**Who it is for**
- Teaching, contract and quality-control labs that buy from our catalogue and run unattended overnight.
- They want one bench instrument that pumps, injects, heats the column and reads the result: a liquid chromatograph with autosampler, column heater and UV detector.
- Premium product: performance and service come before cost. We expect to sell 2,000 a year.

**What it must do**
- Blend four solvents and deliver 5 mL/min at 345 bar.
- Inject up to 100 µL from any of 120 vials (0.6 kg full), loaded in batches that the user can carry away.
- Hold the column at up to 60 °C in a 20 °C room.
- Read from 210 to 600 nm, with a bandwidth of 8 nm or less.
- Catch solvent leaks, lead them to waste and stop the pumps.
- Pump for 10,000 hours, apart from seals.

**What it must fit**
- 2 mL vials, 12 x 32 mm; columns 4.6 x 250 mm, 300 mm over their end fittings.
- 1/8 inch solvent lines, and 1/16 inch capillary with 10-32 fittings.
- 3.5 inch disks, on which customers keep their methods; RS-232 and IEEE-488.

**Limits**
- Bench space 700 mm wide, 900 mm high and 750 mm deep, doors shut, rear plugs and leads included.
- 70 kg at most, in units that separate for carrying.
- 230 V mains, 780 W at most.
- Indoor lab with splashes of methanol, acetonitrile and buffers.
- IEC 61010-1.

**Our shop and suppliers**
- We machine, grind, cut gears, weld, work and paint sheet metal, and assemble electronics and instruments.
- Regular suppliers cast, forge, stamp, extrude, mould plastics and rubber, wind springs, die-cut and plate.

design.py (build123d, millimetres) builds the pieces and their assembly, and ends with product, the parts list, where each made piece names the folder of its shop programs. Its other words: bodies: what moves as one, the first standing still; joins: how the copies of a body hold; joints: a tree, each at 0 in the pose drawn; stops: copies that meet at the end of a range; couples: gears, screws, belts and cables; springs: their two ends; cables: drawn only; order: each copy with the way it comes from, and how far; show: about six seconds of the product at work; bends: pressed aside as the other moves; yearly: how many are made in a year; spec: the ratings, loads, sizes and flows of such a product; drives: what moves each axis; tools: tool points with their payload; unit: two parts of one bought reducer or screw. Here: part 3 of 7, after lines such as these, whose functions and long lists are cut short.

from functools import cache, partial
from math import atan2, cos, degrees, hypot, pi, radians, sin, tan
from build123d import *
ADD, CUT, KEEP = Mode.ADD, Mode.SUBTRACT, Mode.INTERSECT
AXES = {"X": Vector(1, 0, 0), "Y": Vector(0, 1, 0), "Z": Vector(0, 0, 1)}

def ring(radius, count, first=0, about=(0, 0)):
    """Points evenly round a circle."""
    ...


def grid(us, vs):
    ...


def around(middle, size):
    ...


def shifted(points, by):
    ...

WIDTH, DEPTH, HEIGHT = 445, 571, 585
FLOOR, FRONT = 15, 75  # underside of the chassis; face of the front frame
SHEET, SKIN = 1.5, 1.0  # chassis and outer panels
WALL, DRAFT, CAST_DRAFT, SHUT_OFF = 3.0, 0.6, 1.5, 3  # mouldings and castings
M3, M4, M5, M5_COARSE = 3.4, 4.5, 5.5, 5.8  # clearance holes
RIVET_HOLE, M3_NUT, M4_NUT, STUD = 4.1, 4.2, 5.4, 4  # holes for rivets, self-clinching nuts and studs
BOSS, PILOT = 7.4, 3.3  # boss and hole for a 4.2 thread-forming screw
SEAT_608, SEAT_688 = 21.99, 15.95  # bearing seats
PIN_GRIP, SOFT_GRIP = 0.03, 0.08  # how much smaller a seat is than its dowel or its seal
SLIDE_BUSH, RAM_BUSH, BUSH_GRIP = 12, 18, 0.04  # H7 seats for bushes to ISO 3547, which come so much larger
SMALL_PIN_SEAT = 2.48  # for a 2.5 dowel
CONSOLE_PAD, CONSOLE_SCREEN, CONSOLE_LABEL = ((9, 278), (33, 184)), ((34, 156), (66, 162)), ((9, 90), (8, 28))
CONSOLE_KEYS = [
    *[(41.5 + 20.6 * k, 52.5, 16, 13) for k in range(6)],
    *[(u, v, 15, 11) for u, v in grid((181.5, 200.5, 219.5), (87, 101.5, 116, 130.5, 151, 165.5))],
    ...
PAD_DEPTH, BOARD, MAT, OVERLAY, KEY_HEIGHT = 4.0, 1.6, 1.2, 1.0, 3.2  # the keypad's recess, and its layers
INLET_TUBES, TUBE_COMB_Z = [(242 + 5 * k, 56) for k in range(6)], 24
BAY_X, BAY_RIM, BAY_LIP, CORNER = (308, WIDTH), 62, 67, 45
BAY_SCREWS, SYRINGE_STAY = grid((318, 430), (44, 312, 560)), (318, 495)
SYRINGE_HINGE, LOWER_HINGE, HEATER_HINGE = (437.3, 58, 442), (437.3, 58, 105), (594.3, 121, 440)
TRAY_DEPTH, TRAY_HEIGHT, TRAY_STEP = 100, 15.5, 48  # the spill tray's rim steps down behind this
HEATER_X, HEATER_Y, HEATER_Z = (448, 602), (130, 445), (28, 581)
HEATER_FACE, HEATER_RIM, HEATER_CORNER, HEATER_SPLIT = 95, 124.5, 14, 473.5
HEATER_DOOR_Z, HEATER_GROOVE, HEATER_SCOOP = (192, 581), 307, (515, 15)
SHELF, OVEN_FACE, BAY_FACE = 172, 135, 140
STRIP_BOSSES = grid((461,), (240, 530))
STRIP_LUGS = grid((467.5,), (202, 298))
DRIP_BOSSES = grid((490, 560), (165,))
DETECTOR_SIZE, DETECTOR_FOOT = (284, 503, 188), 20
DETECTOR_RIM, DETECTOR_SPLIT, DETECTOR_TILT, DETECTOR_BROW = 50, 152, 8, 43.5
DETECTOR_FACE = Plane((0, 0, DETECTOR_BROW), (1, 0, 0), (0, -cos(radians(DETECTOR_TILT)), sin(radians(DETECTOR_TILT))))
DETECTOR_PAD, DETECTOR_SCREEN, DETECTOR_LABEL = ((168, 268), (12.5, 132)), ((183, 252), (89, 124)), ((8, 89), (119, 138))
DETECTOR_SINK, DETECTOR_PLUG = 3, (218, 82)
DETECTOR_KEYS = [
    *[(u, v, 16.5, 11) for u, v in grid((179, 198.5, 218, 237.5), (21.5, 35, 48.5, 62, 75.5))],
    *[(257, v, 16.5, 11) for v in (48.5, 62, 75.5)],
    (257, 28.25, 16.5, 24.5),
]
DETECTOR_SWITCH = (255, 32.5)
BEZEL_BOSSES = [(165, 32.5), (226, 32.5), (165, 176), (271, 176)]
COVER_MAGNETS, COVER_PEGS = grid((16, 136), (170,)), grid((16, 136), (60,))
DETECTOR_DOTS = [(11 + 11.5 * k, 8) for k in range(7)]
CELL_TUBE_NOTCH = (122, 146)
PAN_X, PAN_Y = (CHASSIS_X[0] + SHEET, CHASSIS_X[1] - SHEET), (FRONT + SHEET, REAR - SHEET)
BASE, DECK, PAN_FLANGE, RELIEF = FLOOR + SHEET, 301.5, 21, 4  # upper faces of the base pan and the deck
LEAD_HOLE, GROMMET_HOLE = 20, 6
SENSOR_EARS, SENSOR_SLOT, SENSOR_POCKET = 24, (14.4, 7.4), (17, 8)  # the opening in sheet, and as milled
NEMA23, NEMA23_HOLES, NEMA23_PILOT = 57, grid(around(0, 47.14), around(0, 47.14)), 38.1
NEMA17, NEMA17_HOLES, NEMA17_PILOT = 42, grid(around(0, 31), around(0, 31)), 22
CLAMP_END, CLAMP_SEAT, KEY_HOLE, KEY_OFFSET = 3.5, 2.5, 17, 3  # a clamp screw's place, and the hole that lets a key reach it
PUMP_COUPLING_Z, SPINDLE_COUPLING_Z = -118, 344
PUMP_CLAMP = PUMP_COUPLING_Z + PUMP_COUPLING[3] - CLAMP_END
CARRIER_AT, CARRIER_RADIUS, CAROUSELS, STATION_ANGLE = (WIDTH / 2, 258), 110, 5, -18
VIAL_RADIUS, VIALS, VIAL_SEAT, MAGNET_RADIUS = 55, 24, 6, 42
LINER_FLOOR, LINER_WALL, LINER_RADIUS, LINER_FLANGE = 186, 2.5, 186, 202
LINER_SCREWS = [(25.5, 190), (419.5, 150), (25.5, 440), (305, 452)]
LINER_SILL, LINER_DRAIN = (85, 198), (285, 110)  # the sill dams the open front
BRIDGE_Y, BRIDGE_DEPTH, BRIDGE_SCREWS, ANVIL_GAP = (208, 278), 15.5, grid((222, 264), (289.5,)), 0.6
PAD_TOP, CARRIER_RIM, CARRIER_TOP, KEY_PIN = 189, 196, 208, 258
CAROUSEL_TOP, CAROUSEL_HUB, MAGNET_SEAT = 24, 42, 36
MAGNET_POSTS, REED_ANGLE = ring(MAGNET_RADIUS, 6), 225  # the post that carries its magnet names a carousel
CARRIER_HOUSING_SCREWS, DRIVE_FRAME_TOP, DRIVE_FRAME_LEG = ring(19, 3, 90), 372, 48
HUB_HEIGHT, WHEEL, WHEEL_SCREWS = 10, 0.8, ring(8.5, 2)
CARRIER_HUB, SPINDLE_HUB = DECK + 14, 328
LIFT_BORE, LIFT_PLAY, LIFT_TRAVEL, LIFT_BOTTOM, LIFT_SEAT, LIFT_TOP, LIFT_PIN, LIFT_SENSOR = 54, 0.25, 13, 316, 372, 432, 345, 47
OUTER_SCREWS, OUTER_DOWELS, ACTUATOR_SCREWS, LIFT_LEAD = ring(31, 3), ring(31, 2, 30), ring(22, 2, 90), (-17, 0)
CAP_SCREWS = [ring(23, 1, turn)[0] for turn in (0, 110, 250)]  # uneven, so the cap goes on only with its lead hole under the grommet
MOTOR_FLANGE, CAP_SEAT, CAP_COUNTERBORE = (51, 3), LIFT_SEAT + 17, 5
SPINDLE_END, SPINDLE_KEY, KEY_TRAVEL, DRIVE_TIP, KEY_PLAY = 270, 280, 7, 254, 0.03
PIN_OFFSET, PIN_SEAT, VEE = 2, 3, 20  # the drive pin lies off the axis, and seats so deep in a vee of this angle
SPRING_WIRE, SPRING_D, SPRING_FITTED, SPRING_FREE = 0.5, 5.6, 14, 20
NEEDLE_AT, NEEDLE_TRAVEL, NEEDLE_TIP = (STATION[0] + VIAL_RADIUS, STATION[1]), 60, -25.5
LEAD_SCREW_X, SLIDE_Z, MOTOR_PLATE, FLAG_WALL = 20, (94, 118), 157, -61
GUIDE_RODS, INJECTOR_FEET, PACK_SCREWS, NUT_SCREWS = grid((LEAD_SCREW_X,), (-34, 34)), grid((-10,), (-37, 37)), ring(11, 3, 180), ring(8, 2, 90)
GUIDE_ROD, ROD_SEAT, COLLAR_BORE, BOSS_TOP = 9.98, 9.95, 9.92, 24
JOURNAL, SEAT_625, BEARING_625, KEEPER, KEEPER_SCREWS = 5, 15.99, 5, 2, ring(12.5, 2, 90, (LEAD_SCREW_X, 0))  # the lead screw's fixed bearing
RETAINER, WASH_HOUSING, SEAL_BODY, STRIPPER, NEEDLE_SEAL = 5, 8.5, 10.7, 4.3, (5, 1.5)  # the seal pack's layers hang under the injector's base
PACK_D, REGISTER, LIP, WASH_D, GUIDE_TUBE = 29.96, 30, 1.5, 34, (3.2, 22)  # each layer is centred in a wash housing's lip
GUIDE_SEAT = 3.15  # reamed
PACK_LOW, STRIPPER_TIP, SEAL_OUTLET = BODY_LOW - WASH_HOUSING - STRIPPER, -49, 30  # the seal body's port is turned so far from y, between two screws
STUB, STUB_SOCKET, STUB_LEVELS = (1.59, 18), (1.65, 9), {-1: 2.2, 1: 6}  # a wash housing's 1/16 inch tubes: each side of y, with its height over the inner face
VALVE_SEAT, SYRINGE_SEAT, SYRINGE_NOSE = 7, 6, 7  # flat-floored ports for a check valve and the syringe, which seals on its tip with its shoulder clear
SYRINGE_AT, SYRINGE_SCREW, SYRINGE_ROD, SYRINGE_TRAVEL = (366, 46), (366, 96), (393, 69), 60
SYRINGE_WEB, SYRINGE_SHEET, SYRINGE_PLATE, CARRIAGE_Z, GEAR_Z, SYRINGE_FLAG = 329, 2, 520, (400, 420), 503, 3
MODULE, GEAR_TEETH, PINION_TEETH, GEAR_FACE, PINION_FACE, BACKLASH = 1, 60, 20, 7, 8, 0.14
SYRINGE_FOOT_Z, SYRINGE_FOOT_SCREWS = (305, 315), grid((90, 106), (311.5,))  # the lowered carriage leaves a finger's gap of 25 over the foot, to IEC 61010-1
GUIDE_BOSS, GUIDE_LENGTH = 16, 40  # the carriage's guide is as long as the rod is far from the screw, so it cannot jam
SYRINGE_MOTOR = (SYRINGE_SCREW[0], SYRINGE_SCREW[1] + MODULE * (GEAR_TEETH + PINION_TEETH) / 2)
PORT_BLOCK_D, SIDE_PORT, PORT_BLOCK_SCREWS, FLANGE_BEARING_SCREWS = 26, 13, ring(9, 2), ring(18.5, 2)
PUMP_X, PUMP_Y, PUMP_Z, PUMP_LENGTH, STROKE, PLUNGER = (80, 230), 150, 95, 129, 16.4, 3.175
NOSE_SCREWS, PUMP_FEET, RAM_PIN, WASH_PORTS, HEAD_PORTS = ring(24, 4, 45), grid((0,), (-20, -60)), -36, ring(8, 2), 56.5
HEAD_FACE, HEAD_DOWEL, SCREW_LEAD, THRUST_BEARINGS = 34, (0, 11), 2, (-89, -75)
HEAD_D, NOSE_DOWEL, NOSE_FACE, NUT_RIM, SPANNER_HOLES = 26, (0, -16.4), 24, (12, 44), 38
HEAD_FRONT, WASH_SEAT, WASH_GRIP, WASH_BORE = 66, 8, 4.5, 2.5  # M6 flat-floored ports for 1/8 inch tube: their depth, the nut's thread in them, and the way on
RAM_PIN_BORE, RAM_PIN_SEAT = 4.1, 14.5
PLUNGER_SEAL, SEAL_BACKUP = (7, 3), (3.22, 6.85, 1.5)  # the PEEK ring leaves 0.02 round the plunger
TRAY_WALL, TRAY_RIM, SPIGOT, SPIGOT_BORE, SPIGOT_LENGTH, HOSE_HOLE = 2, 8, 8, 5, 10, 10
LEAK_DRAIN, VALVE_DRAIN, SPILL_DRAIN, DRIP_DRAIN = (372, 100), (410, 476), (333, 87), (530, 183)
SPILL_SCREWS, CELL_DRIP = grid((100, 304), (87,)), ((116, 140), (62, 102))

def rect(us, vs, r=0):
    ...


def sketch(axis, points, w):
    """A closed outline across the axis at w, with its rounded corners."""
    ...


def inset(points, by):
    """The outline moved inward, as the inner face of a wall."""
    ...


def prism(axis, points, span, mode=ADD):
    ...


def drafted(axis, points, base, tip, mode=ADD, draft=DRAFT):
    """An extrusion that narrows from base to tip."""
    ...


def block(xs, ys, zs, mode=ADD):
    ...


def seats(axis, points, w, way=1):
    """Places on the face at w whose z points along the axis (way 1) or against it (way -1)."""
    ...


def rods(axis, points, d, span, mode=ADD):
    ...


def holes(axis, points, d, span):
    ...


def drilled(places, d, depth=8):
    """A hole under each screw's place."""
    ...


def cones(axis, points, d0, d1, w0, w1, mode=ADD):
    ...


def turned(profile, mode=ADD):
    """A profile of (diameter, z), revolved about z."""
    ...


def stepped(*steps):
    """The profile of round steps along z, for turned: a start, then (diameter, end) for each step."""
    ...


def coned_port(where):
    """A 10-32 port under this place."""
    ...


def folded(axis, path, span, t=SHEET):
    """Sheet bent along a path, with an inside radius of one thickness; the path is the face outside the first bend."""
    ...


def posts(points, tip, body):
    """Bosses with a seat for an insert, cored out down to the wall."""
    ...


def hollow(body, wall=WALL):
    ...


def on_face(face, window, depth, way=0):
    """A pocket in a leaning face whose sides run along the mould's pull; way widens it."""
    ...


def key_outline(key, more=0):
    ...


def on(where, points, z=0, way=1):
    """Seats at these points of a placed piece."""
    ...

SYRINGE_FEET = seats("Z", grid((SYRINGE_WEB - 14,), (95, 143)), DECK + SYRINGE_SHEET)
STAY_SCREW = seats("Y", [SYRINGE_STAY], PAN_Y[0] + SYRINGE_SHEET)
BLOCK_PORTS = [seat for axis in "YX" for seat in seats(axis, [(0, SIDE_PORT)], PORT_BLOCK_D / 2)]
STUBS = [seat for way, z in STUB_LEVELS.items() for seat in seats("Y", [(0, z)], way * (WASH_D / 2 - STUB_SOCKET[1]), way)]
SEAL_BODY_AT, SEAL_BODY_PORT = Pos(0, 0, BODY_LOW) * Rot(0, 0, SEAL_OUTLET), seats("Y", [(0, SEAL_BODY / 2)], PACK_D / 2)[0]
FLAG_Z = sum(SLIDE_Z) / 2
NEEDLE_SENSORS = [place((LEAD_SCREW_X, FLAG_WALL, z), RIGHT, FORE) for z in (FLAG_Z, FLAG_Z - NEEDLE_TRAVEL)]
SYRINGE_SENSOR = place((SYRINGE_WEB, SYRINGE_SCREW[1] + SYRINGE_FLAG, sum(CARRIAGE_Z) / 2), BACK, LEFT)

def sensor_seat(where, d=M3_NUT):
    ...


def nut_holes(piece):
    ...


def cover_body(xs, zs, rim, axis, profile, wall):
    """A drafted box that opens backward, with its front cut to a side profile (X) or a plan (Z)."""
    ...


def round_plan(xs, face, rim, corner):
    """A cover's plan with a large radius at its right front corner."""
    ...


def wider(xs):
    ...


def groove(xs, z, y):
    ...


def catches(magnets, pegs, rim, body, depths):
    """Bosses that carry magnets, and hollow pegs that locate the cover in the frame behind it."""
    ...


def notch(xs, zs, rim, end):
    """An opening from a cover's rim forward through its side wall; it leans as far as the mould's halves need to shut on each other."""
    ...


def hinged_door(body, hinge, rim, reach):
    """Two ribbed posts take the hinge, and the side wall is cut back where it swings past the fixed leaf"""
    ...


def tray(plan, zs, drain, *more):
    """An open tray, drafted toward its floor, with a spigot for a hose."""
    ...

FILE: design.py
SPILL_PLAN = [(0, 0, CORNER), (WIDTH, 0, CORNER), (WIDTH, TRAY_DEPTH, 6), (0, TRAY_DEPTH, 6)]
SPILL_SHAPE = (SPILL_PLAN, (HEIGHT, HEIGHT + TRAY_HEIGHT), SPILL_DRAIN, SPILL_SCREWS)


def tray_step():
    """What the rim lacks at the back."""
    low, top = HEIGHT + TRAY_RIM, HEIGHT + TRAY_HEIGHT
    with BuildPart() as step:
        prism("X", [(TRAY_STEP, top), (TRAY_STEP + 1.5, low), (TRAY_DEPTH + 40, low), (TRAY_DEPTH + 40, top)], (-40, WIDTH + 40))
    return step.part


def make_spill_tray():
    with BuildPart() as spill:
        tray(*SPILL_SHAPE)
        add(tray_step(), mode=CUT)
    return spill.part


@cache
def heater_door_body(wall):
    xs = (HEATER_SPLIT + 0.5, HEATER_X[1])
    edge, depth = HEATER_SCOOP
    with BuildPart() as body:
        add(cover_body(wider(xs), HEATER_DOOR_Z, HEATER_RIM, "Z", round_plan(xs, HEATER_FACE, HEATER_RIM, HEATER_CORNER), wall))
        scoop = rect((xs[0] - 30, edge + 1.2 * wall), (HEATER_DOOR_Z[0] - 30, HEATER_GROOVE + 1.2 * wall))
        drafted("Y", scoop, HEATER_FACE, HEATER_FACE + depth + wall, CUT, 30)
    return body.part


def make_heater_door():
    with BuildPart() as door:
        hinged_door(heater_door_body, HEATER_HINGE, HEATER_RIM, 22)
        groove(wider((HEATER_SPLIT, HEATER_X[1])), HEATER_GROOVE, HEATER_FACE)
        cones("Y", [(HEATER_SPLIT + 8, 348)], 8, 6, HEATER_FACE, HEATER_FACE + 0.8, CUT)
    return door.part


@cache
def heater_strip_body(wall):
    xs = (HEATER_X[0], HEATER_SPLIT - 0.5)
    return cover_body(wider(xs), HEATER_DOOR_Z, HEATER_Y[0] - 0.5, "Z", round_plan(xs, HEATER_FACE + 2, HEATER_Y[0] - 0.5, 2), wall)


def make_heater_strip():
    with BuildPart() as strip:
        hollow(heater_strip_body)
        posts(STRIP_BOSSES, OVEN_FACE, heater_strip_body)
        groove(wider((HEATER_X[0], HEATER_SPLIT)), HEATER_GROOVE, HEATER_FACE + 2)
        for x, z in STRIP_LUGS:  # the tubes are laid behind these
            drafted("Y", rect(around(x, 3), around(z, 12), 1), HEATER_FACE + 3, HEATER_FACE - 2, draft=2)
    return strip.part


DRIP_PLAN = [(HEATER_X[0] + 2, HEATER_FACE, 4), (HEATER_X[1] - 1.5, HEATER_FACE, HEATER_CORNER), (HEATER_X[1] - 1.5, 195, 4), (HEATER_X[0] + 2, 195, 4)]
DRIP_Z = (SHELF, HEATER_DOOR_Z[0] - 1)


def make_drip_tray():
    with BuildPart() as drip:
        tray(DRIP_PLAN, DRIP_Z, DRIP_DRAIN)
        cones("Z", DRIP_BOSSES, BOSS + 0.6, BOSS, SHELF + 1, SHELF + 15)
        cones("Z", DRIP_BOSSES, PILOT + 0.15, PILOT - 0.15, SHELF, SHELF + 12.5, CUT)
    return drip.part


def detector_front(xs, wall):
    top = DETECTOR_FACE.from_local_coords((0, 160, 0))
    profile = [(0, -10), (0, 18, 2), (10, 22.5, 1), (10, DETECTOR_BROW - 1, 1), (0, DETECTOR_BROW, 1), (top.Y, top.Z), (60, top.Z), (60, -10)]
    return cover_body(xs, (0, DETECTOR_SIZE[2]), DETECTOR_RIM, "X", profile, wall)


@cache
def detector_cover_body(wall):
    return detector_front((0, DETECTOR_SPLIT - 0.5), wall)


def detector_notch():
    """The flow cell's tubes leave here."""
    return notch(CELL_TUBE_NOTCH, around(0, 14), DETECTOR_RIM, 5)


def make_detector_cover():
    with BuildPart() as cover:
        hollow(detector_cover_body)
        catches(COVER_MAGNETS, COVER_PEGS, DETECTOR_RIM, detector_cover_body(WALL / 2), (27, 42))
        add(on_face(DETECTOR_FACE, DETECTOR_LABEL, 0.6), mode=CUT)
        cones("Y", DETECTOR_DOTS, 4, 2, 0, -1)
        add(detector_notch(), mode=CUT)
    return cover.part


@cache
def detector_bezel_body(wall):
    (u0, u1), (v0, v1) = DETECTOR_PAD
    with BuildPart() as body:
        add(detector_front((DETECTOR_SPLIT + 0.5, DETECTOR_SIZE[0]), wall))
        add(on_face(DETECTOR_FACE, DETECTOR_PAD, DETECTOR_SINK + PAD_DEPTH + wall, wall), mode=CUT)
        if not wall:
            bevel = sketch("Z", rect((u0 - 4, u1 + 4), (v0 - 4, v1 + 4)), 1)
            extrude(DETECTOR_FACE * -bevel, DETECTOR_SINK, taper=45, mode=CUT)
    return body.part


def make_detector_bezel():
    with BuildPart() as bezel:
        hollow(detector_bezel_body)
        posts(BEZEL_BOSSES, DETECTOR_RIM, detector_bezel_body)
        add(on_face(DETECTOR_FACE, DETECTOR_SCREEN, 12, 2), mode=CUT)
        add(on_face(DETECTOR_FACE, (around(DETECTOR_PLUG[0], 44), (DETECTOR_PLUG[1] - 8, DETECTOR_SCREEN[1][0])), 12), mode=CUT)
        prism("Y", rect(around(DETECTOR_SWITCH[0], 27.2), around(DETECTOR_SWITCH[1], 12.2)), (9, 14), CUT)
    return bezel.part


# ---------------------------------------------------------------- keypads
# A board with dome contacts, a rubber key mat and a polycarbonate overlay, bonded in the recess


def pad_outline(pad):
    return rect((pad[0][0] + 0.2, pad[0][1] - 0.2), (pad[1][0] + 1.4, pad[1][1] - 0.4), 2)


def keypad_board(pad, screen):
    with BuildPart() as board:
        prism("Z", inset(pad_outline(pad), 0.6), (0, BOARD))
        prism("Z", inset(rect(*screen, 1), -0.6), (0, BOARD), CUT)
    return board.part


def key_mat(pad, screen, keys):
    with BuildPart() as mat:
        prism("Z", pad_outline(pad), (0, MAT))
        prism("Z", inset(rect(*screen, 1), -0.6), (0, MAT), CUT)
        extrude([sketch("Z", key_outline(key), 0) for key in keys], KEY_HEIGHT, dir=AXES["Z"])
        extrude([sketch("Z", key_outline(key, -1.2), 0) for key in keys], KEY_HEIGHT - 1.3, dir=AXES["Z"], mode=CUT)
    return mat.part


def overlay_windows(screen, keys):
    return [rect(*screen, 1), *(key_outline(key, 0.3) for key in keys)]


def overlay(pad, screen, keys):
    with BuildPart() as film:
        prism("Z", pad_outline(pad), (0, OVERLAY))
        extrude([sketch("Z", points, 0) for points in overlay_windows(screen, keys)], OVERLAY, dir=AXES["Z"], mode=CUT)
    return film.part


def make_console_key_board():
    return keypad_board(CONSOLE_PAD, CONSOLE_SCREEN)


def make_console_key_mat():
    return key_mat(CONSOLE_PAD, CONSOLE_SCREEN, CONSOLE_KEYS)


def make_console_overlay():
    return overlay(CONSOLE_PAD, CONSOLE_SCREEN, CONSOLE_KEYS)


def make_detector_key_board():
    return keypad_board(DETECTOR_PAD, DETECTOR_SCREEN)


def make_detector_key_mat():
    return key_mat(DETECTOR_PAD, DETECTOR_SCREEN, DETECTOR_KEYS)


def make_detector_overlay():
    return overlay(DETECTOR_PAD, DETECTOR_SCREEN, DETECTOR_KEYS)


# ---------------------------------------------------------------- sample handler


def liner_body(wall):
    """The room inside the liner (wall 0), or its outside; it runs on past the open front."""
    (x, y), (back, top) = CARRIER_AT, LINER_SILL
    plan = [(x - LINER_RADIUS, 0), (x + LINER_RADIUS, 0), (x + LINER_RADIUS, y + LINER_RADIUS, 150), (x - LINER_RADIUS, y + LINER_RADIUS, 150)]
    section = [(-20, top), (back, top, 8), (back + top - LINER_FLOOR, LINER_FLOOR, 10), (DEPTH, LINER_FLOOR), (DEPTH, HEIGHT), (-20, HEIGHT)]
    with BuildPart() as body:
        drafted("Z", inset(plan, -wall), DECK - SHEET, LINER_FLOOR - 10, draft=3)
        prism("X", inset(section, -wall), (0, WIDTH), KEEP)
        low = body.edges().filter_by(lambda edge: edge.bounding_box().max.Z < top + 1)
        fillet(low.filter_by(lambda edge: edge.bounding_box().size.X < LINER_RADIUS or edge.center().Y > y), 8 + wall)
    return body.part


LINER_BOX = (around(CARRIER_AT[0], 2 * LINER_FLANGE), (FRONT + 6, CARRIER_AT[1] + LINER_FLANGE))


def make_liner():
    top = DECK - SHEET
    with BuildPart() as liner:
        add(liner_body(LINER_WALL))
        block(*LINER_BOX, (top - LINER_WALL, top))
        add(liner_body(0), mode=CUT)
        block(*LINER_BOX, (0, top), KEEP)
        holes("Z", LINER_SCREWS, 4.2, (top - 4, top))
        holes("Z", [CARRIER_AT, NEEDLE_AT], M4, around(LINER_FLOOR, 8))
        holes("Z", [LINER_DRAIN], SPIGOT_BORE, around(LINER_FLOOR, 8))
    return liner.part


def make_carrier_bridge():
    """A channel that hangs from the deck under the liner; it bears the carrier's weight and the needle's thrust."""
    (a, b), (c, d), top = (PAN_X[0] + SHEET, PAN_X[1] - SHEET), BRIDGE_Y, LINER_FLOOR - LINER_WALL
    with BuildPart() as bridge:
        folded("Y", [(a, DECK - RELIEF), (a, top - SHEET), (b, top - SHEET), (b, DECK - RELIEF)], (c + RELIEF, d - RELIEF))
        folded("X", [(c, top - BRIDGE_DEPTH), (c, top), (d, top), (d, top - BRIDGE_DEPTH)], (a + RELIEF, b - RELIEF))
        holes("Z", [CARRIER_AT, NEEDLE_AT], M4, (top - SHEET, top))
        nut_holes("carrier bridge")
    return bridge.part


def make_bearing_pad():
    """The carrier rides on its face, and runs on its spigot."""
    height = PAD_TOP - LINER_FLOOR
    with BuildPart() as pad:
        turned([(4, 0), (30, 0), (30, height - 0.5), (29, height), (11.3, height), (11.3, height + 11), (10, height + 12), (0, height + 12), (0, 11), (4, 11)])
    return pad.part


def make_vial_anvil():
    """Stands just under the cup that is being pierced."""
    top = CARRIER_TOP + VIAL_SEAT - 2 - ANVIL_GAP - LINER_FLOOR
    with BuildPart() as anvil:
        turned([(4, 0), (20, 0), (20, top - 2), (12, top), (0, top), (0, 11), (4, 11)])
    return anvil.part


def carrier_plan():
    """Five arms that end round the posts."""
    points, half = [], 15
    for k in range(CAROUSELS):
        turn = STATION_ANGLE + 360 * k / CAROUSELS
        tip = ring(CARRIER_RADIUS + half, 1, turn)[0]
        points += [(*ring(half, 1, turn + side, tip)[0], 14) for side in (-90, 90)]
        points.append((*ring(half / sin(pi / CAROUSELS), 1, turn + 180 / CAROUSELS)[0], 20))
    return points


def carrier_moulding():
    posts, top, hub_top = ring(CARRIER_RADIUS, CAROUSELS, STATION_ANGLE), CARRIER_TOP, KEY_PIN + 8
    with BuildPart() as carrier:
        drafted("Z", carrier_plan(), CARRIER_RIM, top, draft=1)
        drafted("Z", inset(carrier_plan(), WALL), CARRIER_RIM, top - WALL, CUT, 1)
        cones("Z", posts, 12, 11.7, top, top + 15)
        cones("Z", posts, 11.7, 7, top + 15, top + 18)  # leads the carousel's hub on
        cones("Z", posts, 7.4, 6.8, top - WALL, top + 14.5, CUT)
        turned([(11.7, PAD_TOP), (17, PAD_TOP), (17.4, top - WALL), (17.4, top), (16, hub_top), (10.1, hub_top)])
        cones("Z", [(0, 0)], 11.7, 10.1, PAD_TOP, hub_top, CUT)
    return carrier.part


def make_carrier():
    with BuildPart() as carrier:
        add(carrier_moulding())
        holes("X", [(0, KEY_PIN)], 3, (-10, 10))
    return carrier.part


@cache
def make_carousel():
    """A vee across the hub takes both ends of the drive pin without play; it lies off the axis, so the pin enters at one angle only."""
    cups, top, web = ring(VIAL_RADIUS, VIALS), CAROUSEL_TOP, CAROUSEL_TOP - 2
    vee = lambda side, above: (PIN_OFFSET + side * (1.5 / cos(radians(VEE / 2)) + above * tan(radians(VEE / 2))), CAROUSEL_HUB - PIN_SEAT + above)
    with BuildPart() as carousel:
        cones("Z", cups, 15.8, 15.3, top, VIAL_SEAT - 2)
        rods("Z", [(0, 0)], 2 * VIAL_RADIUS - 6, (web, top))
        for turn in range(30, 390, 60):
            corner = lambda radius, side: (*ring(radius, 1, turn + side)[0], 2)
            prism("Z", [corner(17, -10), corner(43, -21), corner(43, 21), corner(17, 10)], (web, top), CUT)
        cones("Z", [(0, 0)], 16.6, 17.1, 0, top)
        cones("Z", [(0, 0)], 15, 14.6, top, CAROUSEL_HUB)
        cones("Z", MAGNET_POSTS, 6.8, 6.5, top, MAGNET_SEAT)
        turned([(0, 0), (12.3, 0), (11.8, web), (10, web), (10, top), (10.4, CAROUSEL_HUB), (0, CAROUSEL_HUB)], CUT)
        prism("X", [vee(-1, -3.5), vee(1, -3.5), vee(1, PIN_SEAT), vee(-1, PIN_SEAT)], (-9, 9), CUT)
        cones("Z", cups, 12.5, 12.1, top, VIAL_SEAT, CUT)
        cones("Z", MAGNET_POSTS, 2.35, 2.1, MAGNET_SEAT, top, CUT)
    return carousel.part


def make_carrier_housing():
    with BuildPart() as housing:
        turned([(18, -4), (29, -4), (30, -3.5), (30, 0), (46, 0), (46, 4), (30, 4), (30, 14.5), (29, 15), (22.8, 15), (SEAT_608, 14.6), (SEAT_608, 0), (18, 0)])
        holes("Z", CARRIER_HOUSING_SCREWS, M3, (0, 4))
    return housing.part


def set_screw_flat(z):
    block((-5, 5), (-6, -3.5), around(z, 6), CUT)


def carrier_shaft_blank():
    end, top = KEY_PIN - 6, 349
    with BuildPart() as blank:
        turned([(0, end), (9, end), (10, end + 0.5), (10, DECK), (8, DECK), (8, top - 0.5), (7, top), (0, top)])
    return blank.part


def make_carrier_shaft():
    with BuildPart() as shaft:
        add(carrier_shaft_blank())
        block((-6, 6), around(0, 3 + KEY_PLAY), (0, KEY_PIN + 2), CUT)  # for the carrier's key pin; it has no spring here, so the carrier leaves downward, with the liner
        set_screw_flat(CARRIER_HUB + 6)
    return shaft.part


@cache
def make_wheel_hub():
    with BuildPart() as hub:
        turned([(8.6, 0), (11, 0), (11, 2), (24, 2), (24, HUB_HEIGHT), (11, HUB_HEIGHT), (11, HUB_HEIGHT + 1), (8.02, HUB_HEIGHT + 1), (8.02, 0.3)])
        holes("Z", WHEEL_SCREWS, 3, (2, HUB_HEIGHT))
        holes("Y", [(0, 6)], 3, (-12, -3))
    return hub.part


def slotted_wheel(radius, count):
    """A code wheel; the wider slot marks home."""
    with BuildPart() as wheel:
        rods("Z", [(0, 0)], 2 * radius, (0, WHEEL))
        holes("Z", [(0, 0)], 11.1, (0, WHEEL))
        holes("Z", WHEEL_SCREWS, M3, (0, WHEEL))
        with PolarLocations(radius, count, 180):
            Box(10, 1.5, 3, mode=CUT)
        with Locations((-radius, 0)):
            Box(11, 2.5, 3, mode=CUT)
    return wheel.part


def make_carrier_wheel():
    return slotted_wheel(DRIVE_FRAME_LEG - 3, CAROUSELS)


def make_carousel_wheel():
    return slotted_wheel(19.5, VIALS)


def make_outer_housing():
    sensor = SPINDLE_HUB + HUB_HEIGHT
    with BuildPart() as housing:
        turned([(LIFT_BORE, DECK), (69, DECK), (70, DECK + 0.5), (70, LIFT_TOP - 0.5), (69, LIFT_TOP), (LIFT_BORE + 2, LIFT_TOP), (LIFT_BORE, LIFT_TOP - 1)])
        prism("Y", rect(around(0, 12), (sensor - LIFT_TRAVEL - 19, sensor + 24), 5.99), (-36, -20), CUT)
        prism("Y", rect(around(0, 4.1), (LIFT_PIN - LIFT_TRAVEL - 2.5, LIFT_PIN + 2.5), 2.04), (20, 36), CUT)
        holes("Z", OUTER_SCREWS, 3, (DECK, DECK + 8))
        holes("Z", OUTER_DOWELS, 3 - PIN_GRIP, (DECK, DECK + 7.5))
        holes("Z", OUTER_SCREWS, 3, (LIFT_TOP - 8, LIFT_TOP))
    return housing.part

def make_lift_housing():
    outside, sensor = LIFT_BORE - LIFT_PLAY, SPINDLE_HUB + HUB_HEIGHT + WHEEL / 2
    with BuildPart() as housing:
        turned([(13.6, LIFT_BOTTOM), (outside - 1, LIFT_BOTTOM), (outside, LIFT_BOTTOM + 0.5), (outside, LIFT_SEAT - 0.5), (outside - 1, LIFT_SEAT), (40.6, LIFT_SEAT),
                (40, LIFT_SEAT - 0.3), (40, SPINDLE_HUB), (16.6, SPINDLE_HUB), (SEAT_688, SPINDLE_HUB - 0.3), (SEAT_688, SPINDLE_HUB - 10), (13.6, SPINDLE_HUB - 10)])
        holes("Z", CAP_SCREWS, 2.5, (LIFT_SEAT - 11, LIFT_SEAT))
        prism("Y", rect(around(0, SENSOR_POCKET[1]), around(sensor, 34), 2.5), (-28, -23.5), CUT)
        prism("Y", rect(around(0, SENSOR_POCKET[1]), around(sensor, SENSOR_POCKET[0]), 2.5), (-24, -19), CUT)
        holes("Y", inserts := grid((0,), around(sensor, SENSOR_EARS)), 4, (-24, -19.6))
        cones("Y", inserts, 4, 0, -19.6, -18.4, CUT)
        holes("Y", [(0, LIFT_PIN)], 4, (19, 28))
        holes("X", [(0, SPINDLE_COUPLING_Z + CLAMP_END)], KEY_HOLE, (0, 28))
    return housing.part


def make_lift_cap():
    """It is centred on the motor's flange, and three screws clamp that between it and the housing."""
    outside, top, (flange, thickness) = LIFT_BORE - LIFT_PLAY, LIFT_TOP - 4, MOTOR_FLANGE
    low, seat = LIFT_SEAT + 1, LIFT_SEAT + thickness
    with BuildPart() as cap:
        turned([(flange + 0.7, low), (outside - 0.6, low), (outside, low + 0.3), (outside, top - 0.5), (outside - 1, top), (4, top), (4, top - 9), (38, top - 9), (38, seat),
                (flange + 0.1, seat), (flange + 0.1, low + 0.3)])
        holes("Z", [LIFT_LEAD], 3.5, (top - 9, top))
        holes("Z", CAP_SCREWS, 2.9, (seat, CAP_SEAT))
        holes("Z", CAP_SCREWS, CAP_COUNTERBORE, (CAP_SEAT, top))
    return cap.part


def make_lift_plate():
    with BuildPart() as plate:
        rods("Z", [(0, 0)], 72, (0, 3))
        holes("Z", [(0, 0)], 12.2, (0, 3))
        holes("Z", [LIFT_LEAD], GROMMET_HOLE, (0, 3))
        holes("Z", OUTER_SCREWS, M3, (0, 3))
        holes("Z", ACTUATOR_SCREWS, 3, (0, 3))
    return plate.part


def make_spindle():
    shoulder, top = SPINDLE_HUB - 10, 353
    with BuildPart() as spindle:
        turned([(6.6, SPINDLE_END), (10, SPINDLE_END), (10, shoulder), (8, shoulder), (8, top - 0.5), (7, top), (0, top), (0, SPINDLE_END + 36), (6, SPINDLE_END + 36), (6, SPINDLE_END + 0.3)])
        prism("Y", rect(around(0, 2.5 + KEY_PLAY), (SPINDLE_KEY - 1.25, SPINDLE_KEY + KEY_TRAVEL + 1.25), 1.26), (-6, -2), CUT)
        set_screw_flat(SPINDLE_HUB + 6)
    return spindle.part


def make_drive_tip():
    """Its head enters the carousel's hub and centres it."""
    top = SPINDLE_END + 22
    with BuildPart() as tip:
        turned([(0, DRIVE_TIP), (6, DRIVE_TIP), (9.9, DRIVE_TIP + 2), (9.9, DRIVE_TIP + 8), (5.94, DRIVE_TIP + 8), (5.94, top - 0.3), (5.6, top), (0, top)])
        holes("X", [(PIN_OFFSET, DRIVE_TIP + 4)], 3 - PIN_GRIP, (-5, 5))
        holes("Y", [(0, SPINDLE_KEY)], SMALL_PIN_SEAT, (-4, 4))
    return tip.part


def make_tip_spring():
    with BuildPart() as spring:
        turned(rect((SPRING_D - 2 * SPRING_WIRE, SPRING_D), (0, SPRING_FITTED)))
    return spring.part


# ---------------------------------------------------------------- injector


def injector_casting(stock=0):
    """stock is left under the foot and on the three bosses."""
    with BuildPart() as casting:
        drafted("Z", rect((-16, 35), (-46, 46), 6), -stock, 8, draft=CAST_DRAFT)
        drafted("Z", rect(around(LEAD_SCREW_X, 8), (GUIDE_RODS[0][1], GUIDE_RODS[1][1])), 8, 15, draft=CAST_DRAFT)
        cones("Z", GUIDE_RODS, 19.5, 18.3, 8, BOSS_TOP + stock)
        drafted("Z", rect(around(LEAD_SCREW_X, 23), (-18, 18), 10), 8, BOSS_TOP + stock, draft=CAST_DRAFT)
        fillet(casting.faces().filter_by(Plane.XY).sort_by(Axis.Z)[1].inner_wires()[0].edges(), 1.5)
    return casting.part


def make_injector_base():
    with BuildPart() as base:
        add(injector_casting())
        holes("Z", GUIDE_RODS, ROD_SEAT, (0, BOSS_TOP))
        holes("Z", [(LEAD_SCREW_X, 0)], 13, (0, BOSS_TOP))
        holes("Z", [(LEAD_SCREW_X, 0)], SEAT_625, (BOSS_TOP - BEARING_625, BOSS_TOP))
        holes("Z", KEEPER_SCREWS, 3, (BOSS_TOP - 9, BOSS_TOP))
        holes("Z", INJECTOR_FEET, M4, (0, 8))
        holes("Z", PACK_SCREWS, 4, (0, 8))
        holes("Z", [(0, 0)], 8, (0, 8))
    return base.part


def make_bearing_keeper():
    """Holds the lead screw's bearing down while the needle is pushed through seals and septum."""
    through = (BOSS_TOP, BOSS_TOP + KEEPER)
    with BuildPart() as keeper:
        prism("Z", rect(around(LEAD_SCREW_X, 21), (-17.5, 17.5), 9), through)
        holes("Z", [(LEAD_SCREW_X, 0)], 13, through)
        holes("Z", KEEPER_SCREWS, M3, through)
    return keeper.part


def guide_rod(d, length, thread):
    with BuildPart() as rod:
        turned([(0, 0), (d - 1.2, 0), (d, 1), (d, length - 0.4), (d - 0.8, length), (thread, length), (thread, length - 10), (0, length - 10)])
    return rod.part


@cache
def make_guide_rod():
    return guide_rod(GUIDE_ROD, MOTOR_PLATE - 1, 4)


@cache
def make_stop_collar():
    with BuildPart() as collar:
        turned([(10.6, 0), (17, 0), (18, 0.5), (18, 9), (16, 10), (COLLAR_BORE, 10), (COLLAR_BORE, 0.3)])
    return collar.part


def make_needle_slide():
    x, height = LEAD_SCREW_X, SLIDE_Z[1] - SLIDE_Z[0]
    plan = [(x + 12, -47, 3), (x + 12, 47, 3), (x - 12, 47, 3), (x - 12, 12, 6), (-10, 12, 6), (-10, -12, 6), (x - 12, -12, 6), (x - 12, -47, 3)]
    with BuildPart() as slide:
        prism("Z", plan, (0, height))
        holes("Z", GUIDE_RODS, SLIDE_BUSH, (0, height))
        holes("Z", [(0, 0)], 10, (0, height))
        holes("Z", [(x, 0)], 10.5, (0, height))
        holes("Z", shifted(NUT_SCREWS, (x, 0)), 3, (height - 9, height))
        holes("Y", [(x, height / 2)], 3 - PIN_GRIP, (-47, -39))
    return slide.part


def make_needle_tee():
    top = SLIDE_Z[1] - SLIDE_Z[0] + 3
    with BuildPart() as tee:
        turned([(1, 0), (9.2, 0), (10.03, 1), (10.03, top - 3), (13, top - 3), (13, top), (1, top)])
        for where in seats("Z", [(0, 0)], 0, -1) + seats("Z", [(0, 0)], top):
            coned_port(where)
    return tee.part


def make_motor_plate():
    x, top = LEAD_SCREW_X, MOTOR_PLATE + 3
    with BuildPart() as plate:
        folded("X", [(42, top), (FLAG_WALL, top), (FLAG_WALL, FLAG_Z - NEEDLE_TRAVEL - 11)], around(x, 38), 3)
        prism("Z", rect(around(x, NEMA23 + 3), around(0, NEMA23 + 3), 4), (MOTOR_PLATE, top))
        holes("Z", [(x, 0)], NEMA23_PILOT + 0.2, (MOTOR_PLATE, top))
        holes("Z", shifted(NEMA23_HOLES, (x, 0)), M4_NUT, (MOTOR_PLATE, top))
        holes("Z", GUIDE_RODS, M4, (MOTOR_PLATE, top))
        for where in NEEDLE_SENSORS:
            sensor_seat(where, 3)
    return plate.part


def make_seal_body():
    """The pressure seals lie in its two faces; the needle's port rests between them. The outlet is a 10-32 coned port."""
    (d, depth), top = NEEDLE_SEAL, SEAL_BODY
    with BuildPart() as body:
        turned([(d - SOFT_GRIP, 0), (PACK_D - 0.6, 0), (PACK_D, 0.3), (PACK_D, top - 0.3), (PACK_D - 0.6, top), (d - SOFT_GRIP, top), (d - SOFT_GRIP, top - depth),
                (1.5, top - depth), (1.5, depth), (d - SOFT_GRIP, depth)])
        drilled(on(Rot(0, 0, -SEAL_OUTLET), PACK_SCREWS, top), M4, top)
        coned_port(SEAL_BODY_PORT)
        drilled([SEAL_BODY_PORT], 1.2, PACK_D / 2)
    return body.part


@cache
def make_wash_housing():
    """Its inner face backs a pressure seal, and its outer face holds a wash seal. A steel stub is brazed into each socket; they lie at two levels, so the wash flows along the needle."""
    (d, depth), top = NEEDLE_SEAL, WASH_HOUSING
    with BuildPart() as housing:
        turned([(1.1, 0), (REGISTER, 0), (REGISTER, -LIP), (WASH_D, -LIP), (WASH_D, top + LIP), (REGISTER, top + LIP), (REGISTER, top), (d - SOFT_GRIP, top),
                (d - SOFT_GRIP, top - depth), (2, top - depth), (2, 0.5), (1.1, 0.5)])
        holes("Z", PACK_SCREWS, M4, (0, top))
        mouths = [seat * Pos(0, 0, STUB_SOCKET[1]) for seat in STUBS]
        drilled(mouths, *STUB_SOCKET)
        drilled(mouths, 1.2, WASH_D / 2)
    return housing.part


def make_seal_retainer():
    """Its boss centres the pack in the base, and holds a tube that keeps the needle from buckling."""
    seat, top = GUIDE_SEAT, RETAINER + GUIDE_TUBE[1]
    with BuildPart() as retainer:
        turned([(1.2, 0), (PACK_D - 0.6, 0), (PACK_D, 0.3), (PACK_D, RETAINER), (7.95, RETAINER), (7.95, top - 0.5), (7, top), (seat, top), (seat, RETAINER), (1.2, RETAINER)])
        holes("Z", PACK_SCREWS, M4, (0, RETAINER))
    return retainer.part


def make_vial_stripper():
    """Holds the wash septum in, and strips the vial off the rising needle. Its bore stands well clear of the needle, so no sample clings there."""
    top = STRIPPER + PACK_LOW - STRIPPER_TIP
    with BuildPart() as stripper:
        turned([(3, 0), (PACK_D - 0.6, 0), (PACK_D, 0.3), (PACK_D, STRIPPER), (11, STRIPPER), (11, top - 0.5), (10, top), (7, top), (7, 0.8), (3, 0.8)])
        holes("Z", PACK_SCREWS, M4, (0, STRIPPER))
    return stripper.part


# ---------------------------------------------------------------- syringe drive


def make_syringe_bracket():
    x, top, t = SYRINGE_WEB, SYRINGE_PLATE, SYRINGE_SHEET
    through = (top - t, top)
    with BuildPart() as bracket:
        folded("Y", [(403, top), (x, top), (x, DECK + t), (x - 22, DECK + t)], (PAN_Y[0] + 5, 160), t)
        folded("Z", [(x + t, 100), (x + t, PAN_Y[0]), (x - 22, PAN_Y[0])], around(SYRINGE_STAY[1], 20), t)
        prism("Z", [(x + 10, 83), (x + 10, 72), (350, 58), (350, 30, 6), (382, 30, 6), (382, 58), (403, 58, 6), (403, 83)], through)
        holes("Z", [SYRINGE_AT, SYRINGE_SCREW], 10, through)
        holes("Z", [SYRINGE_MOTOR], NEMA17_PILOT + 0.2, through)
        holes("Z", shifted(NEMA17_HOLES, SYRINGE_MOTOR) + shifted(PORT_BLOCK_SCREWS, SYRINGE_AT), M3, through)
        holes("Z", shifted(FLANGE_BEARING_SCREWS, SYRINGE_SCREW), M4_NUT, through)
        holes("Z", [SYRINGE_ROD], M4, through)
        drilled(SYRINGE_FEET + STAY_SCREW + seats("X", SYRINGE_FOOT_SCREWS, x, -1), M3)
        sensor_seat(SYRINGE_SENSOR)
    return bracket.part


def make_syringe_rod():
    return guide_rod(8, SYRINGE_PLATE - SYRINGE_SHEET - SYRINGE_FOOT_Z[0], 4)


def make_syringe_foot():
    """Holds the rod's lower end, and is the lead screw's lower bearing."""
    x = SYRINGE_WEB + SYRINGE_SHEET
    with BuildPart() as foot:
        prism("Z", [(x, 83), (364, 83, 8), (384, 62.5, 6), (402, 62.5, 6), (402, 80, 6), (369, 113, 8), (x, 113)], SYRINGE_FOOT_Z)
        holes("Z", [SYRINGE_SCREW], JOURNAL + 0.08, SYRINGE_FOOT_Z)
        holes("Z", [SYRINGE_ROD], 8.04, SYRINGE_FOOT_Z)
        holes("X", SYRINGE_FOOT_SCREWS, 3, (x, x + 13))
    return foot.part


def make_syringe_carriage():
    height = CARRIAGE_Z[1] - CARRIAGE_Z[0]
    rod, plunger = ((p[0] - SYRINGE_SCREW[0], p[1] - SYRINGE_SCREW[1]) for p in (SYRINGE_ROD, SYRINGE_AT))
    plan = [(-20, 13, 3), (-20, -13, 3), (-7, -26, 6), (-7, -57, 6), (7, -57, 6), (7, -36, 6), (36, -36, 8), (36, -18, 6), (14, 13, 6)]
    with BuildPart() as carriage:
        prism("Z", plan, (0, height))
        rods("Z", [rod], GUIDE_BOSS, (height, GUIDE_LENGTH))
        holes("Z", [(0, 0)], 10.5, (0, height))
        holes("Z", [rod], 8.08, (0, GUIDE_LENGTH))
        holes("Z", [plunger], M3, (0, height))
        holes("Z", NUT_SCREWS, 3, (height - 9, height))
        holes("X", [(SYRINGE_FLAG, height / 2)], 3, (-20, -2))
    return carriage.part


def make_port_block():
    """Solvent comes in at the back and leaves at the side, so a purge sweeps the syringe's mouth."""
    end = SIDE_PORT + 1
    with BuildPart() as port:
        turned([(6, 0), (PORT_BLOCK_D, 0), (PORT_BLOCK_D, 19), (PORT_BLOCK_D - 2, 20), (0, 20), (0, end), (1, end), (1, SYRINGE_SEAT), (6, SYRINGE_SEAT)])
        holes("Z", PORT_BLOCK_SCREWS, 3, (0, 7))
        for where in BLOCK_PORTS:
            coned_port(where)
        drilled(BLOCK_PORTS, 1, PORT_BLOCK_D / 2)
    return port.part


def teeth(count, span):
    """Involute teeth of 20 degrees, with one tooth on the x axis."""
    pitch = MODULE * count / 2
    base, root, tip = pitch * cos(radians(20)), pitch - 1.25 * MODULE, pitch + MODULE
    roll = lambda r: (lambda t: t - atan2(t, 1))(max((r / base) ** 2 - 1, 0) ** 0.5)
    half = lambda r: degrees((pi * MODULE / 2 - BACKLASH) / (2 * pitch) + roll(pitch) - roll(r))
    at = lambda r, turn: (*ring(r, 1, turn)[0], span[0])
    radii, step, edges = (root, (root + tip) / 2, tip), 360 / count, []
    for k in range(count):
        rise, fall = ([at(r, k * step + side * half(r)) for r in radii] for side in (-1, 1))
        edges += [Edge.make_three_point_arc(*rise), Edge.make_line(rise[2], fall[2]), Edge.make_three_point_arc(*fall), Edge.make_line(fall[0], at(root, (k + 1) * step - half(root)))]
    extrude(Face(Wire(edges)), span[1] - span[0], dir=AXES["Z"])


def spur_gear(count, face, hub, bore):
    with BuildPart() as gear:
        teeth(count, (0, face))
        rods("Z", [(0, 0)], hub, (-8, 0))
        holes("Z", [(0, 0)], bore, (-8, face))
        holes("Y", [(0, -4)], 3, (-hub / 2, -1.5))
    return gear.part


def make_syringe_gear():
    return spur_gear(GEAR_TEETH, GEAR_FACE, 20, 8.02)


def make_syringe_pinion():
    return spur_gear(PINION_TEETH, PINION_FACE, 15, 5.02)


# ---------------------------------------------------------------- pump drives

PUMP_SECTION, PUMP_BORE = rect(around(0, NEMA23), around(0, NEMA23), 5), 34.6


@cache
def make_pump_housing():
    top, back = NEMA23 / 2, -PUMP_LENGTH
    with BuildPart() as housing:
        prism("Z", PUMP_SECTION, (back, 0))
        turned(stepped(back, (44, back + 4), (PUMP_BORE, -4), (36, 0)), CUT)
        holes("Z", NOSE_SCREWS, 4, (-9, 0))
        holes("Z", NEMA23_HOLES, 4, (back, back + 9))
        holes("Y", PUMP_FEET, 4, (-top, -16))
        prism("Y", rect(around(0, 4.1), (RAM_PIN - 2.5, RAM_PIN + STROKE + 2.5), 2.04), (16, top), CUT)
        prism("Y", rect(around(0, SENSOR_POCKET[0]), around(RAM_PIN, SENSOR_POCKET[1]), 2.5), (top - 8.5, top), CUT)
        holes("Y", grid(around(0, SENSOR_EARS), (RAM_PIN,)), 3, (top - 5, top))
        holes("Y", [(KEY_OFFSET, PUMP_CLAMP)], KEY_HOLE + 1, (0, top))
    return housing.part


@cache
def make_pump_nose():
    with BuildPart() as nose:
        turned([(RAM_BUSH, -3.5), (35, -3.5), (35.96, -3), (35.96, 0), (56, 0), (56, 6), (37.6, 6), (37.6, 10), (40, 10), (40, NOSE_FACE - 1), (38, NOSE_FACE), (28.6, NOSE_FACE), (28, NOSE_FACE - 0.3), (28, 20), (18.6, 20), (RAM_BUSH, 19.7)])
        holes("Z", NOSE_SCREWS, M4, (0, 6))
        holes("Z", [NOSE_DOWEL], SMALL_PIN_SEAT, (NOSE_FACE - 8, NOSE_FACE))
    return nose.part


@cache
def make_bearing_cartridge():
    """A shoulder takes the pumping force; a circlip, in a groove to DIN 472, takes the pull of the suction stroke."""
    back, (low, high) = -PUMP_LENGTH, THRUST_BEARINGS
    with BuildPart() as cartridge:
        turned([(38.15, back), (43.96, back), (43.96, back + 3.5), (43, back + 4), (34, back + 4), (34, high + 2.5), (32, high + 3.5), (22.8, high + 3.5), (SEAT_608, high + 3.1),
                (SEAT_608, high + 1.1), (23, high + 1.1), (23, high), (SEAT_608, high), (SEAT_608, low), (18, low), (18, low - 2), (26, low - 2), (26, back + 2), (38.15, back + 2)])
        holes("Y", [(KEY_OFFSET, PUMP_CLAMP)], KEY_HOLE, (0, 22))
    return cartridge.part


@cache
def make_pump_ram():
    with BuildPart() as ram:
        turned([(14, -42), (32, -42), (32, -30), (15.96, -30), (15.96, 1), (14.6, 2), (5, 2), (5, -10), (9, -10), (9, -31), (14, -31)])
        holes("Y", [(0, RAM_PIN)], RAM_PIN_BORE, (RAM_PIN_SEAT, 16))
        holes("Y", [(0, RAM_PIN)], 3, (RAM_PIN_SEAT - 5.7, RAM_PIN_SEAT))
    return ram.part


@cache
def make_seal_wash_housing():
    with BuildPart() as housing:
        turned([(22 - SOFT_GRIP, 20), (27.2, 20), (27.96, 20.4), (27.96, HEAD_FACE - 0.4), (27.2, HEAD_FACE), (3.4, HEAD_FACE), (3.4, 29), (20, 29), (20, 27), (22 - SOFT_GRIP, 27)])
        holes("Z", WASH_PORTS, WASH_BORE, (28, HEAD_FACE))
        holes("Z", WASH_PORTS, 6, (HEAD_FACE - 1.2, HEAD_FACE))
        holes("Z", [HEAD_DOWEL], SMALL_PIN_SEAT, (HEAD_FACE - 4, HEAD_FACE))
    return housing.part


@cache
def make_backup_ring():
    """Keeps the wash seal on its seat."""
    with BuildPart() as washer:
        turned([(8, 20), (21.8, 20), (21.8, 23.6), (21, 24), (8, 24)])
    return washer.part


@cache
def make_pump_head():
    seal, floor = PLUNGER_SEAL[0] - SOFT_GRIP, HEAD_FACE + SEAL_BACKUP[2] + PLUNGER_SEAL[1]
    with BuildPart() as head:
        turned([(28, HEAD_FACE - 1.5), (37.6, HEAD_FACE - 1.5), (37.6, 42), (HEAD_D, 42), (HEAD_D, HEAD_FRONT - 0.5), (HEAD_D - 1, HEAD_FRONT), (0, HEAD_FRONT), (0, 59.5), (3.4, 58.5),
                (3.4, floor), (seal, floor), (seal, HEAD_FACE), (28, HEAD_FACE)])
        holes("Z", WASH_PORTS, WASH_BORE, (HEAD_FACE, HEAD_FRONT))
        holes("Z", WASH_PORTS, 6, (HEAD_FRONT - WASH_SEAT, HEAD_FRONT))
        holes("Z", [HEAD_DOWEL], 2.7, (HEAD_FACE, HEAD_FACE + 3))
        holes("Z", [NOSE_DOWEL], 2.6, (HEAD_FACE - 1.5, HEAD_FACE + 5))
        coned_port(*seats("Y", [(0, HEAD_PORTS)], HEAD_D / 2))
        holes("Y", [(0, HEAD_PORTS)], 8, (-HEAD_D / 2, VALVE_SEAT - HEAD_D / 2))
        holes("Y", [(0, HEAD_PORTS)], 1, (-7, 7))
    return head.part


@cache
def make_head_nut():
    """Knurled for the hand, with four holes for a pin spanner."""
    with BuildPart() as nut:
        turned([(41, 11), (60, 11), (62, NUT_RIM[0]), (62, NUT_RIM[1]), (56, 47), (26.3, 47), (26.3, 42), (38, 42), (38, 28), (40.6, 28), (40.6, 24), (40, 24), (40, 11.5)])
        for axis, way in grid("XY", (-1, 1)):
            holes(axis, [(0, SPANNER_HOLES)], 5, (25 * way, 31 * way))
    return nut.part


# ---------------------------------------------------------------- bought parts


def revolved(profile):
    with BuildPart() as part:
        turned(profile)
    return part.part


@cache
def sleeve(bore, outside, length):
    return revolved([(bore, 0), (outside, 0), (outside, length), (bore, length)])


@cache
def insert(thread, seat, length):
    """A heat-set insert, at the size of its seat."""
    return revolved(rect((thread, seat), (-length, 0)))


@cache
def pin(d, length):
    return revolved([(0, 0), (d - 0.6, 0), (d, 0.3), (d, length - 0.3), (d - 0.6, length), (0, length)])


def diamond_pin(d, length, head):
    """Its head locates along y only."""
    with BuildPart() as locator:
        add(pin(d, length))
        for side in (-1, 1):
            prism("Z", [(side * 0.1 * d, -0.5 * d), (side * d, -0.5 * d), (side * d, 0.5 * d), (side * 0.1 * d, 0.5 * d), (side * 0.35 * d, 0)], (length - head, length), CUT)
    return locator.part


@cache
def grooved_pin(d, length, grooves):
    """Its ridges stand proud over the span of its grooves."""
    with BuildPart() as part:
        add(pin(d, length))
        rods("Z", [(0, 0)], d + SOFT_GRIP, grooves)
    return part.part


@cache
def pan_screw(d, length, tapping=False):
    head, height = {2: (4, 1.6), 2.9: (5.5, 2.4), 3: (5.6, 2.4), 4: (8, 3.1), 4.2: (8, 3.5), 5: (9.5, 3.7)}[d]
    point = [(0.8, -length), (d, 0.8 * d - length)] if tapping else [(0.77 * d, -length), (d, 0.12 * d - length)]
    with BuildPart() as screw:
        turned([(0, -length), *point, (d, 0), (head, 0), (head, 0.45 * height), (0.6 * head, height), (0, height)])
        for size in ((0.5 * head, 0.6), (0.6, 0.5 * head)):
            block(around(0, size[0]), around(0, size[1]), (height / 2, height), CUT)
    return screw.part


def hexagon(flats, span, mode=ADD):
    prism("Z", ring(flats / 3 ** 0.5, 6), span, mode)


@cache
def cap_screw(length, d=4):
    head, key = {2.5: (4.5, 2), 4: (7, 3)}[d]
    with BuildPart() as screw:
        turned([(0, -length), (0.77 * d, -length), (d, 0.12 * d - length), (d, 0), (head, 0), (head, 0.9 * d), (0.9 * head, d), (0, d)])
        hexagon(key, (0.45 * d, d), CUT)
    return screw.part


@cache
def set_screw(length):
    with BuildPart() as screw:
        turned([(0, -length), (2.3, -length), (3, 0.36 - length), (3, 0), (0, 0)])
        hexagon(1.5, (-1.5, 0), CUT)
    return screw.part


@cache
def jack_screw():
    with BuildPart() as screw:
        rods("Z", [(0, 0)], 3, (-6, 0))
        hexagon(4.75, (0, 5))
        holes("Z", [(0, 0)], 2.5, (1, 5))
    return screw.part


@cache
def rivet():
    return revolved([(0, -5.4), (4, -4.7), (7, -3), (4, -3), (4, 0), (7, 0), (4, 1.7), (0, 2.4)])


@cache
def clinch_nut(d):
    shank, body, height = {3: (M3_NUT, 6.3, 1.5), 4: (M4_NUT, 7.9, 2)}[d]
    return revolved([(d, -0.9), (shank, -0.9), (shank, 0), (body, 0), (body, height), (d, height)])


@cache
def nylon_nut():
    with BuildPart() as nut:
        hexagon(7, (0, 3.2))
        cones("Z", [(0, 0)], 6.6, 5.6, 3.2, 5)
        holes("Z", [(0, 0)], 4, (0, 5))
    return nut.part


@cache
def lock_nut(d, flats, height):
    with BuildPart() as nut:
        hexagon(flats, (0, height))
        holes("Z", [(0, 0)], d, (0, height))
    return nut.part


@cache
def circlip():
    eyes = ring(9.3, 1, 52) + ring(9.3, 1, -52)
    with BuildPart() as clip:
        add(sleeve(19.4, 23, 1))
        rods("Z", eyes, 4.2, (0, 1))
        prism("Z", [(0, 0), (14, -11), (14, 11)], (0, 1), CUT)
        holes("Z", eyes, 2, (0, 1))
    return clip.part


def thumb_nut():
    return revolved([(3, 0), (6, 0), (6, 3.9), (12, 3.9), (12, 6.9), (3, 6.9)])


@cache
def o_ring():
    with BuildPart() as seal:
        Torus(2.25, 0.75)
    return seal.part


@cache
def grommet(bore, hole, grip):
    lip = hole + 1.6
    return revolved([(bore, -1), (lip, -1), (lip, 0), (hole, 0), (hole, grip), (lip, grip), (lip, grip + 1), (bore, grip + 1)])


def drain_nipple():
    return revolved([(SPIGOT_BORE, 0), (16, 0), (16, -2), (SPIGOT, -2), (SPIGOT, -2 - SPIGOT_LENGTH), (SPIGOT_BORE, -2 - SPIGOT_LENGTH)])


def drain_elbow():
    """Its origin is on the spigot's end."""
    with BuildPart() as elbow:
        rods("Z", [(0, 0)], 11, (-5.5, 7))
        rods("Y", [(0, -1.5)], SPIGOT - 0.5, (0, 18))
        cones("Z", [(0, 0)], SPIGOT - 0.28, SPIGOT, 0, 7, CUT)
        holes("Z", [(0, 0)], SPIGOT_BORE, (-4.5, 0))
        holes("Y", [(0, -1.5)], SPIGOT_BORE - 0.5, (0, 18))
    return elbow.part


@cache
def rubber_foot(d, height):
    return revolved([(M3, 0), (d, 0), (d - 4, -height), (8, -height), (8, -4), (M3, -4)])


@cache
def tube_comb():
    """It grips the six inlet tubes, so that a pull on them does not reach their fittings."""
    (first, y), (last, _) = INLET_TUBES[0], INLET_TUBES[-1]
    xs, zs = (first - 10, last + 14), around(TUBE_COMB_Z, 8)
    with BuildPart() as comb:
        block(xs, (y - 2.5, FRONT), zs)
        block((xs[0] + 5, xs[1] - 5), (y + 4, FRONT - 1.5), zs, CUT)
        holes("Z", INLET_TUBES, 3.2, zs)
        for x, _ in INLET_TUBES:
            block(around(x, 2.6), (y - 3, y), zs, CUT)
    return comb.part


@cache
def contact_strip():
    with BuildPart() as strip:
        block((0, 6), (0, 330), (0, 0.4))
        with Locations(*[(3, 11 + 22 * k, 1.7) for k in range(15)]):
            Box(5, 9, 2.6)
    return strip.part
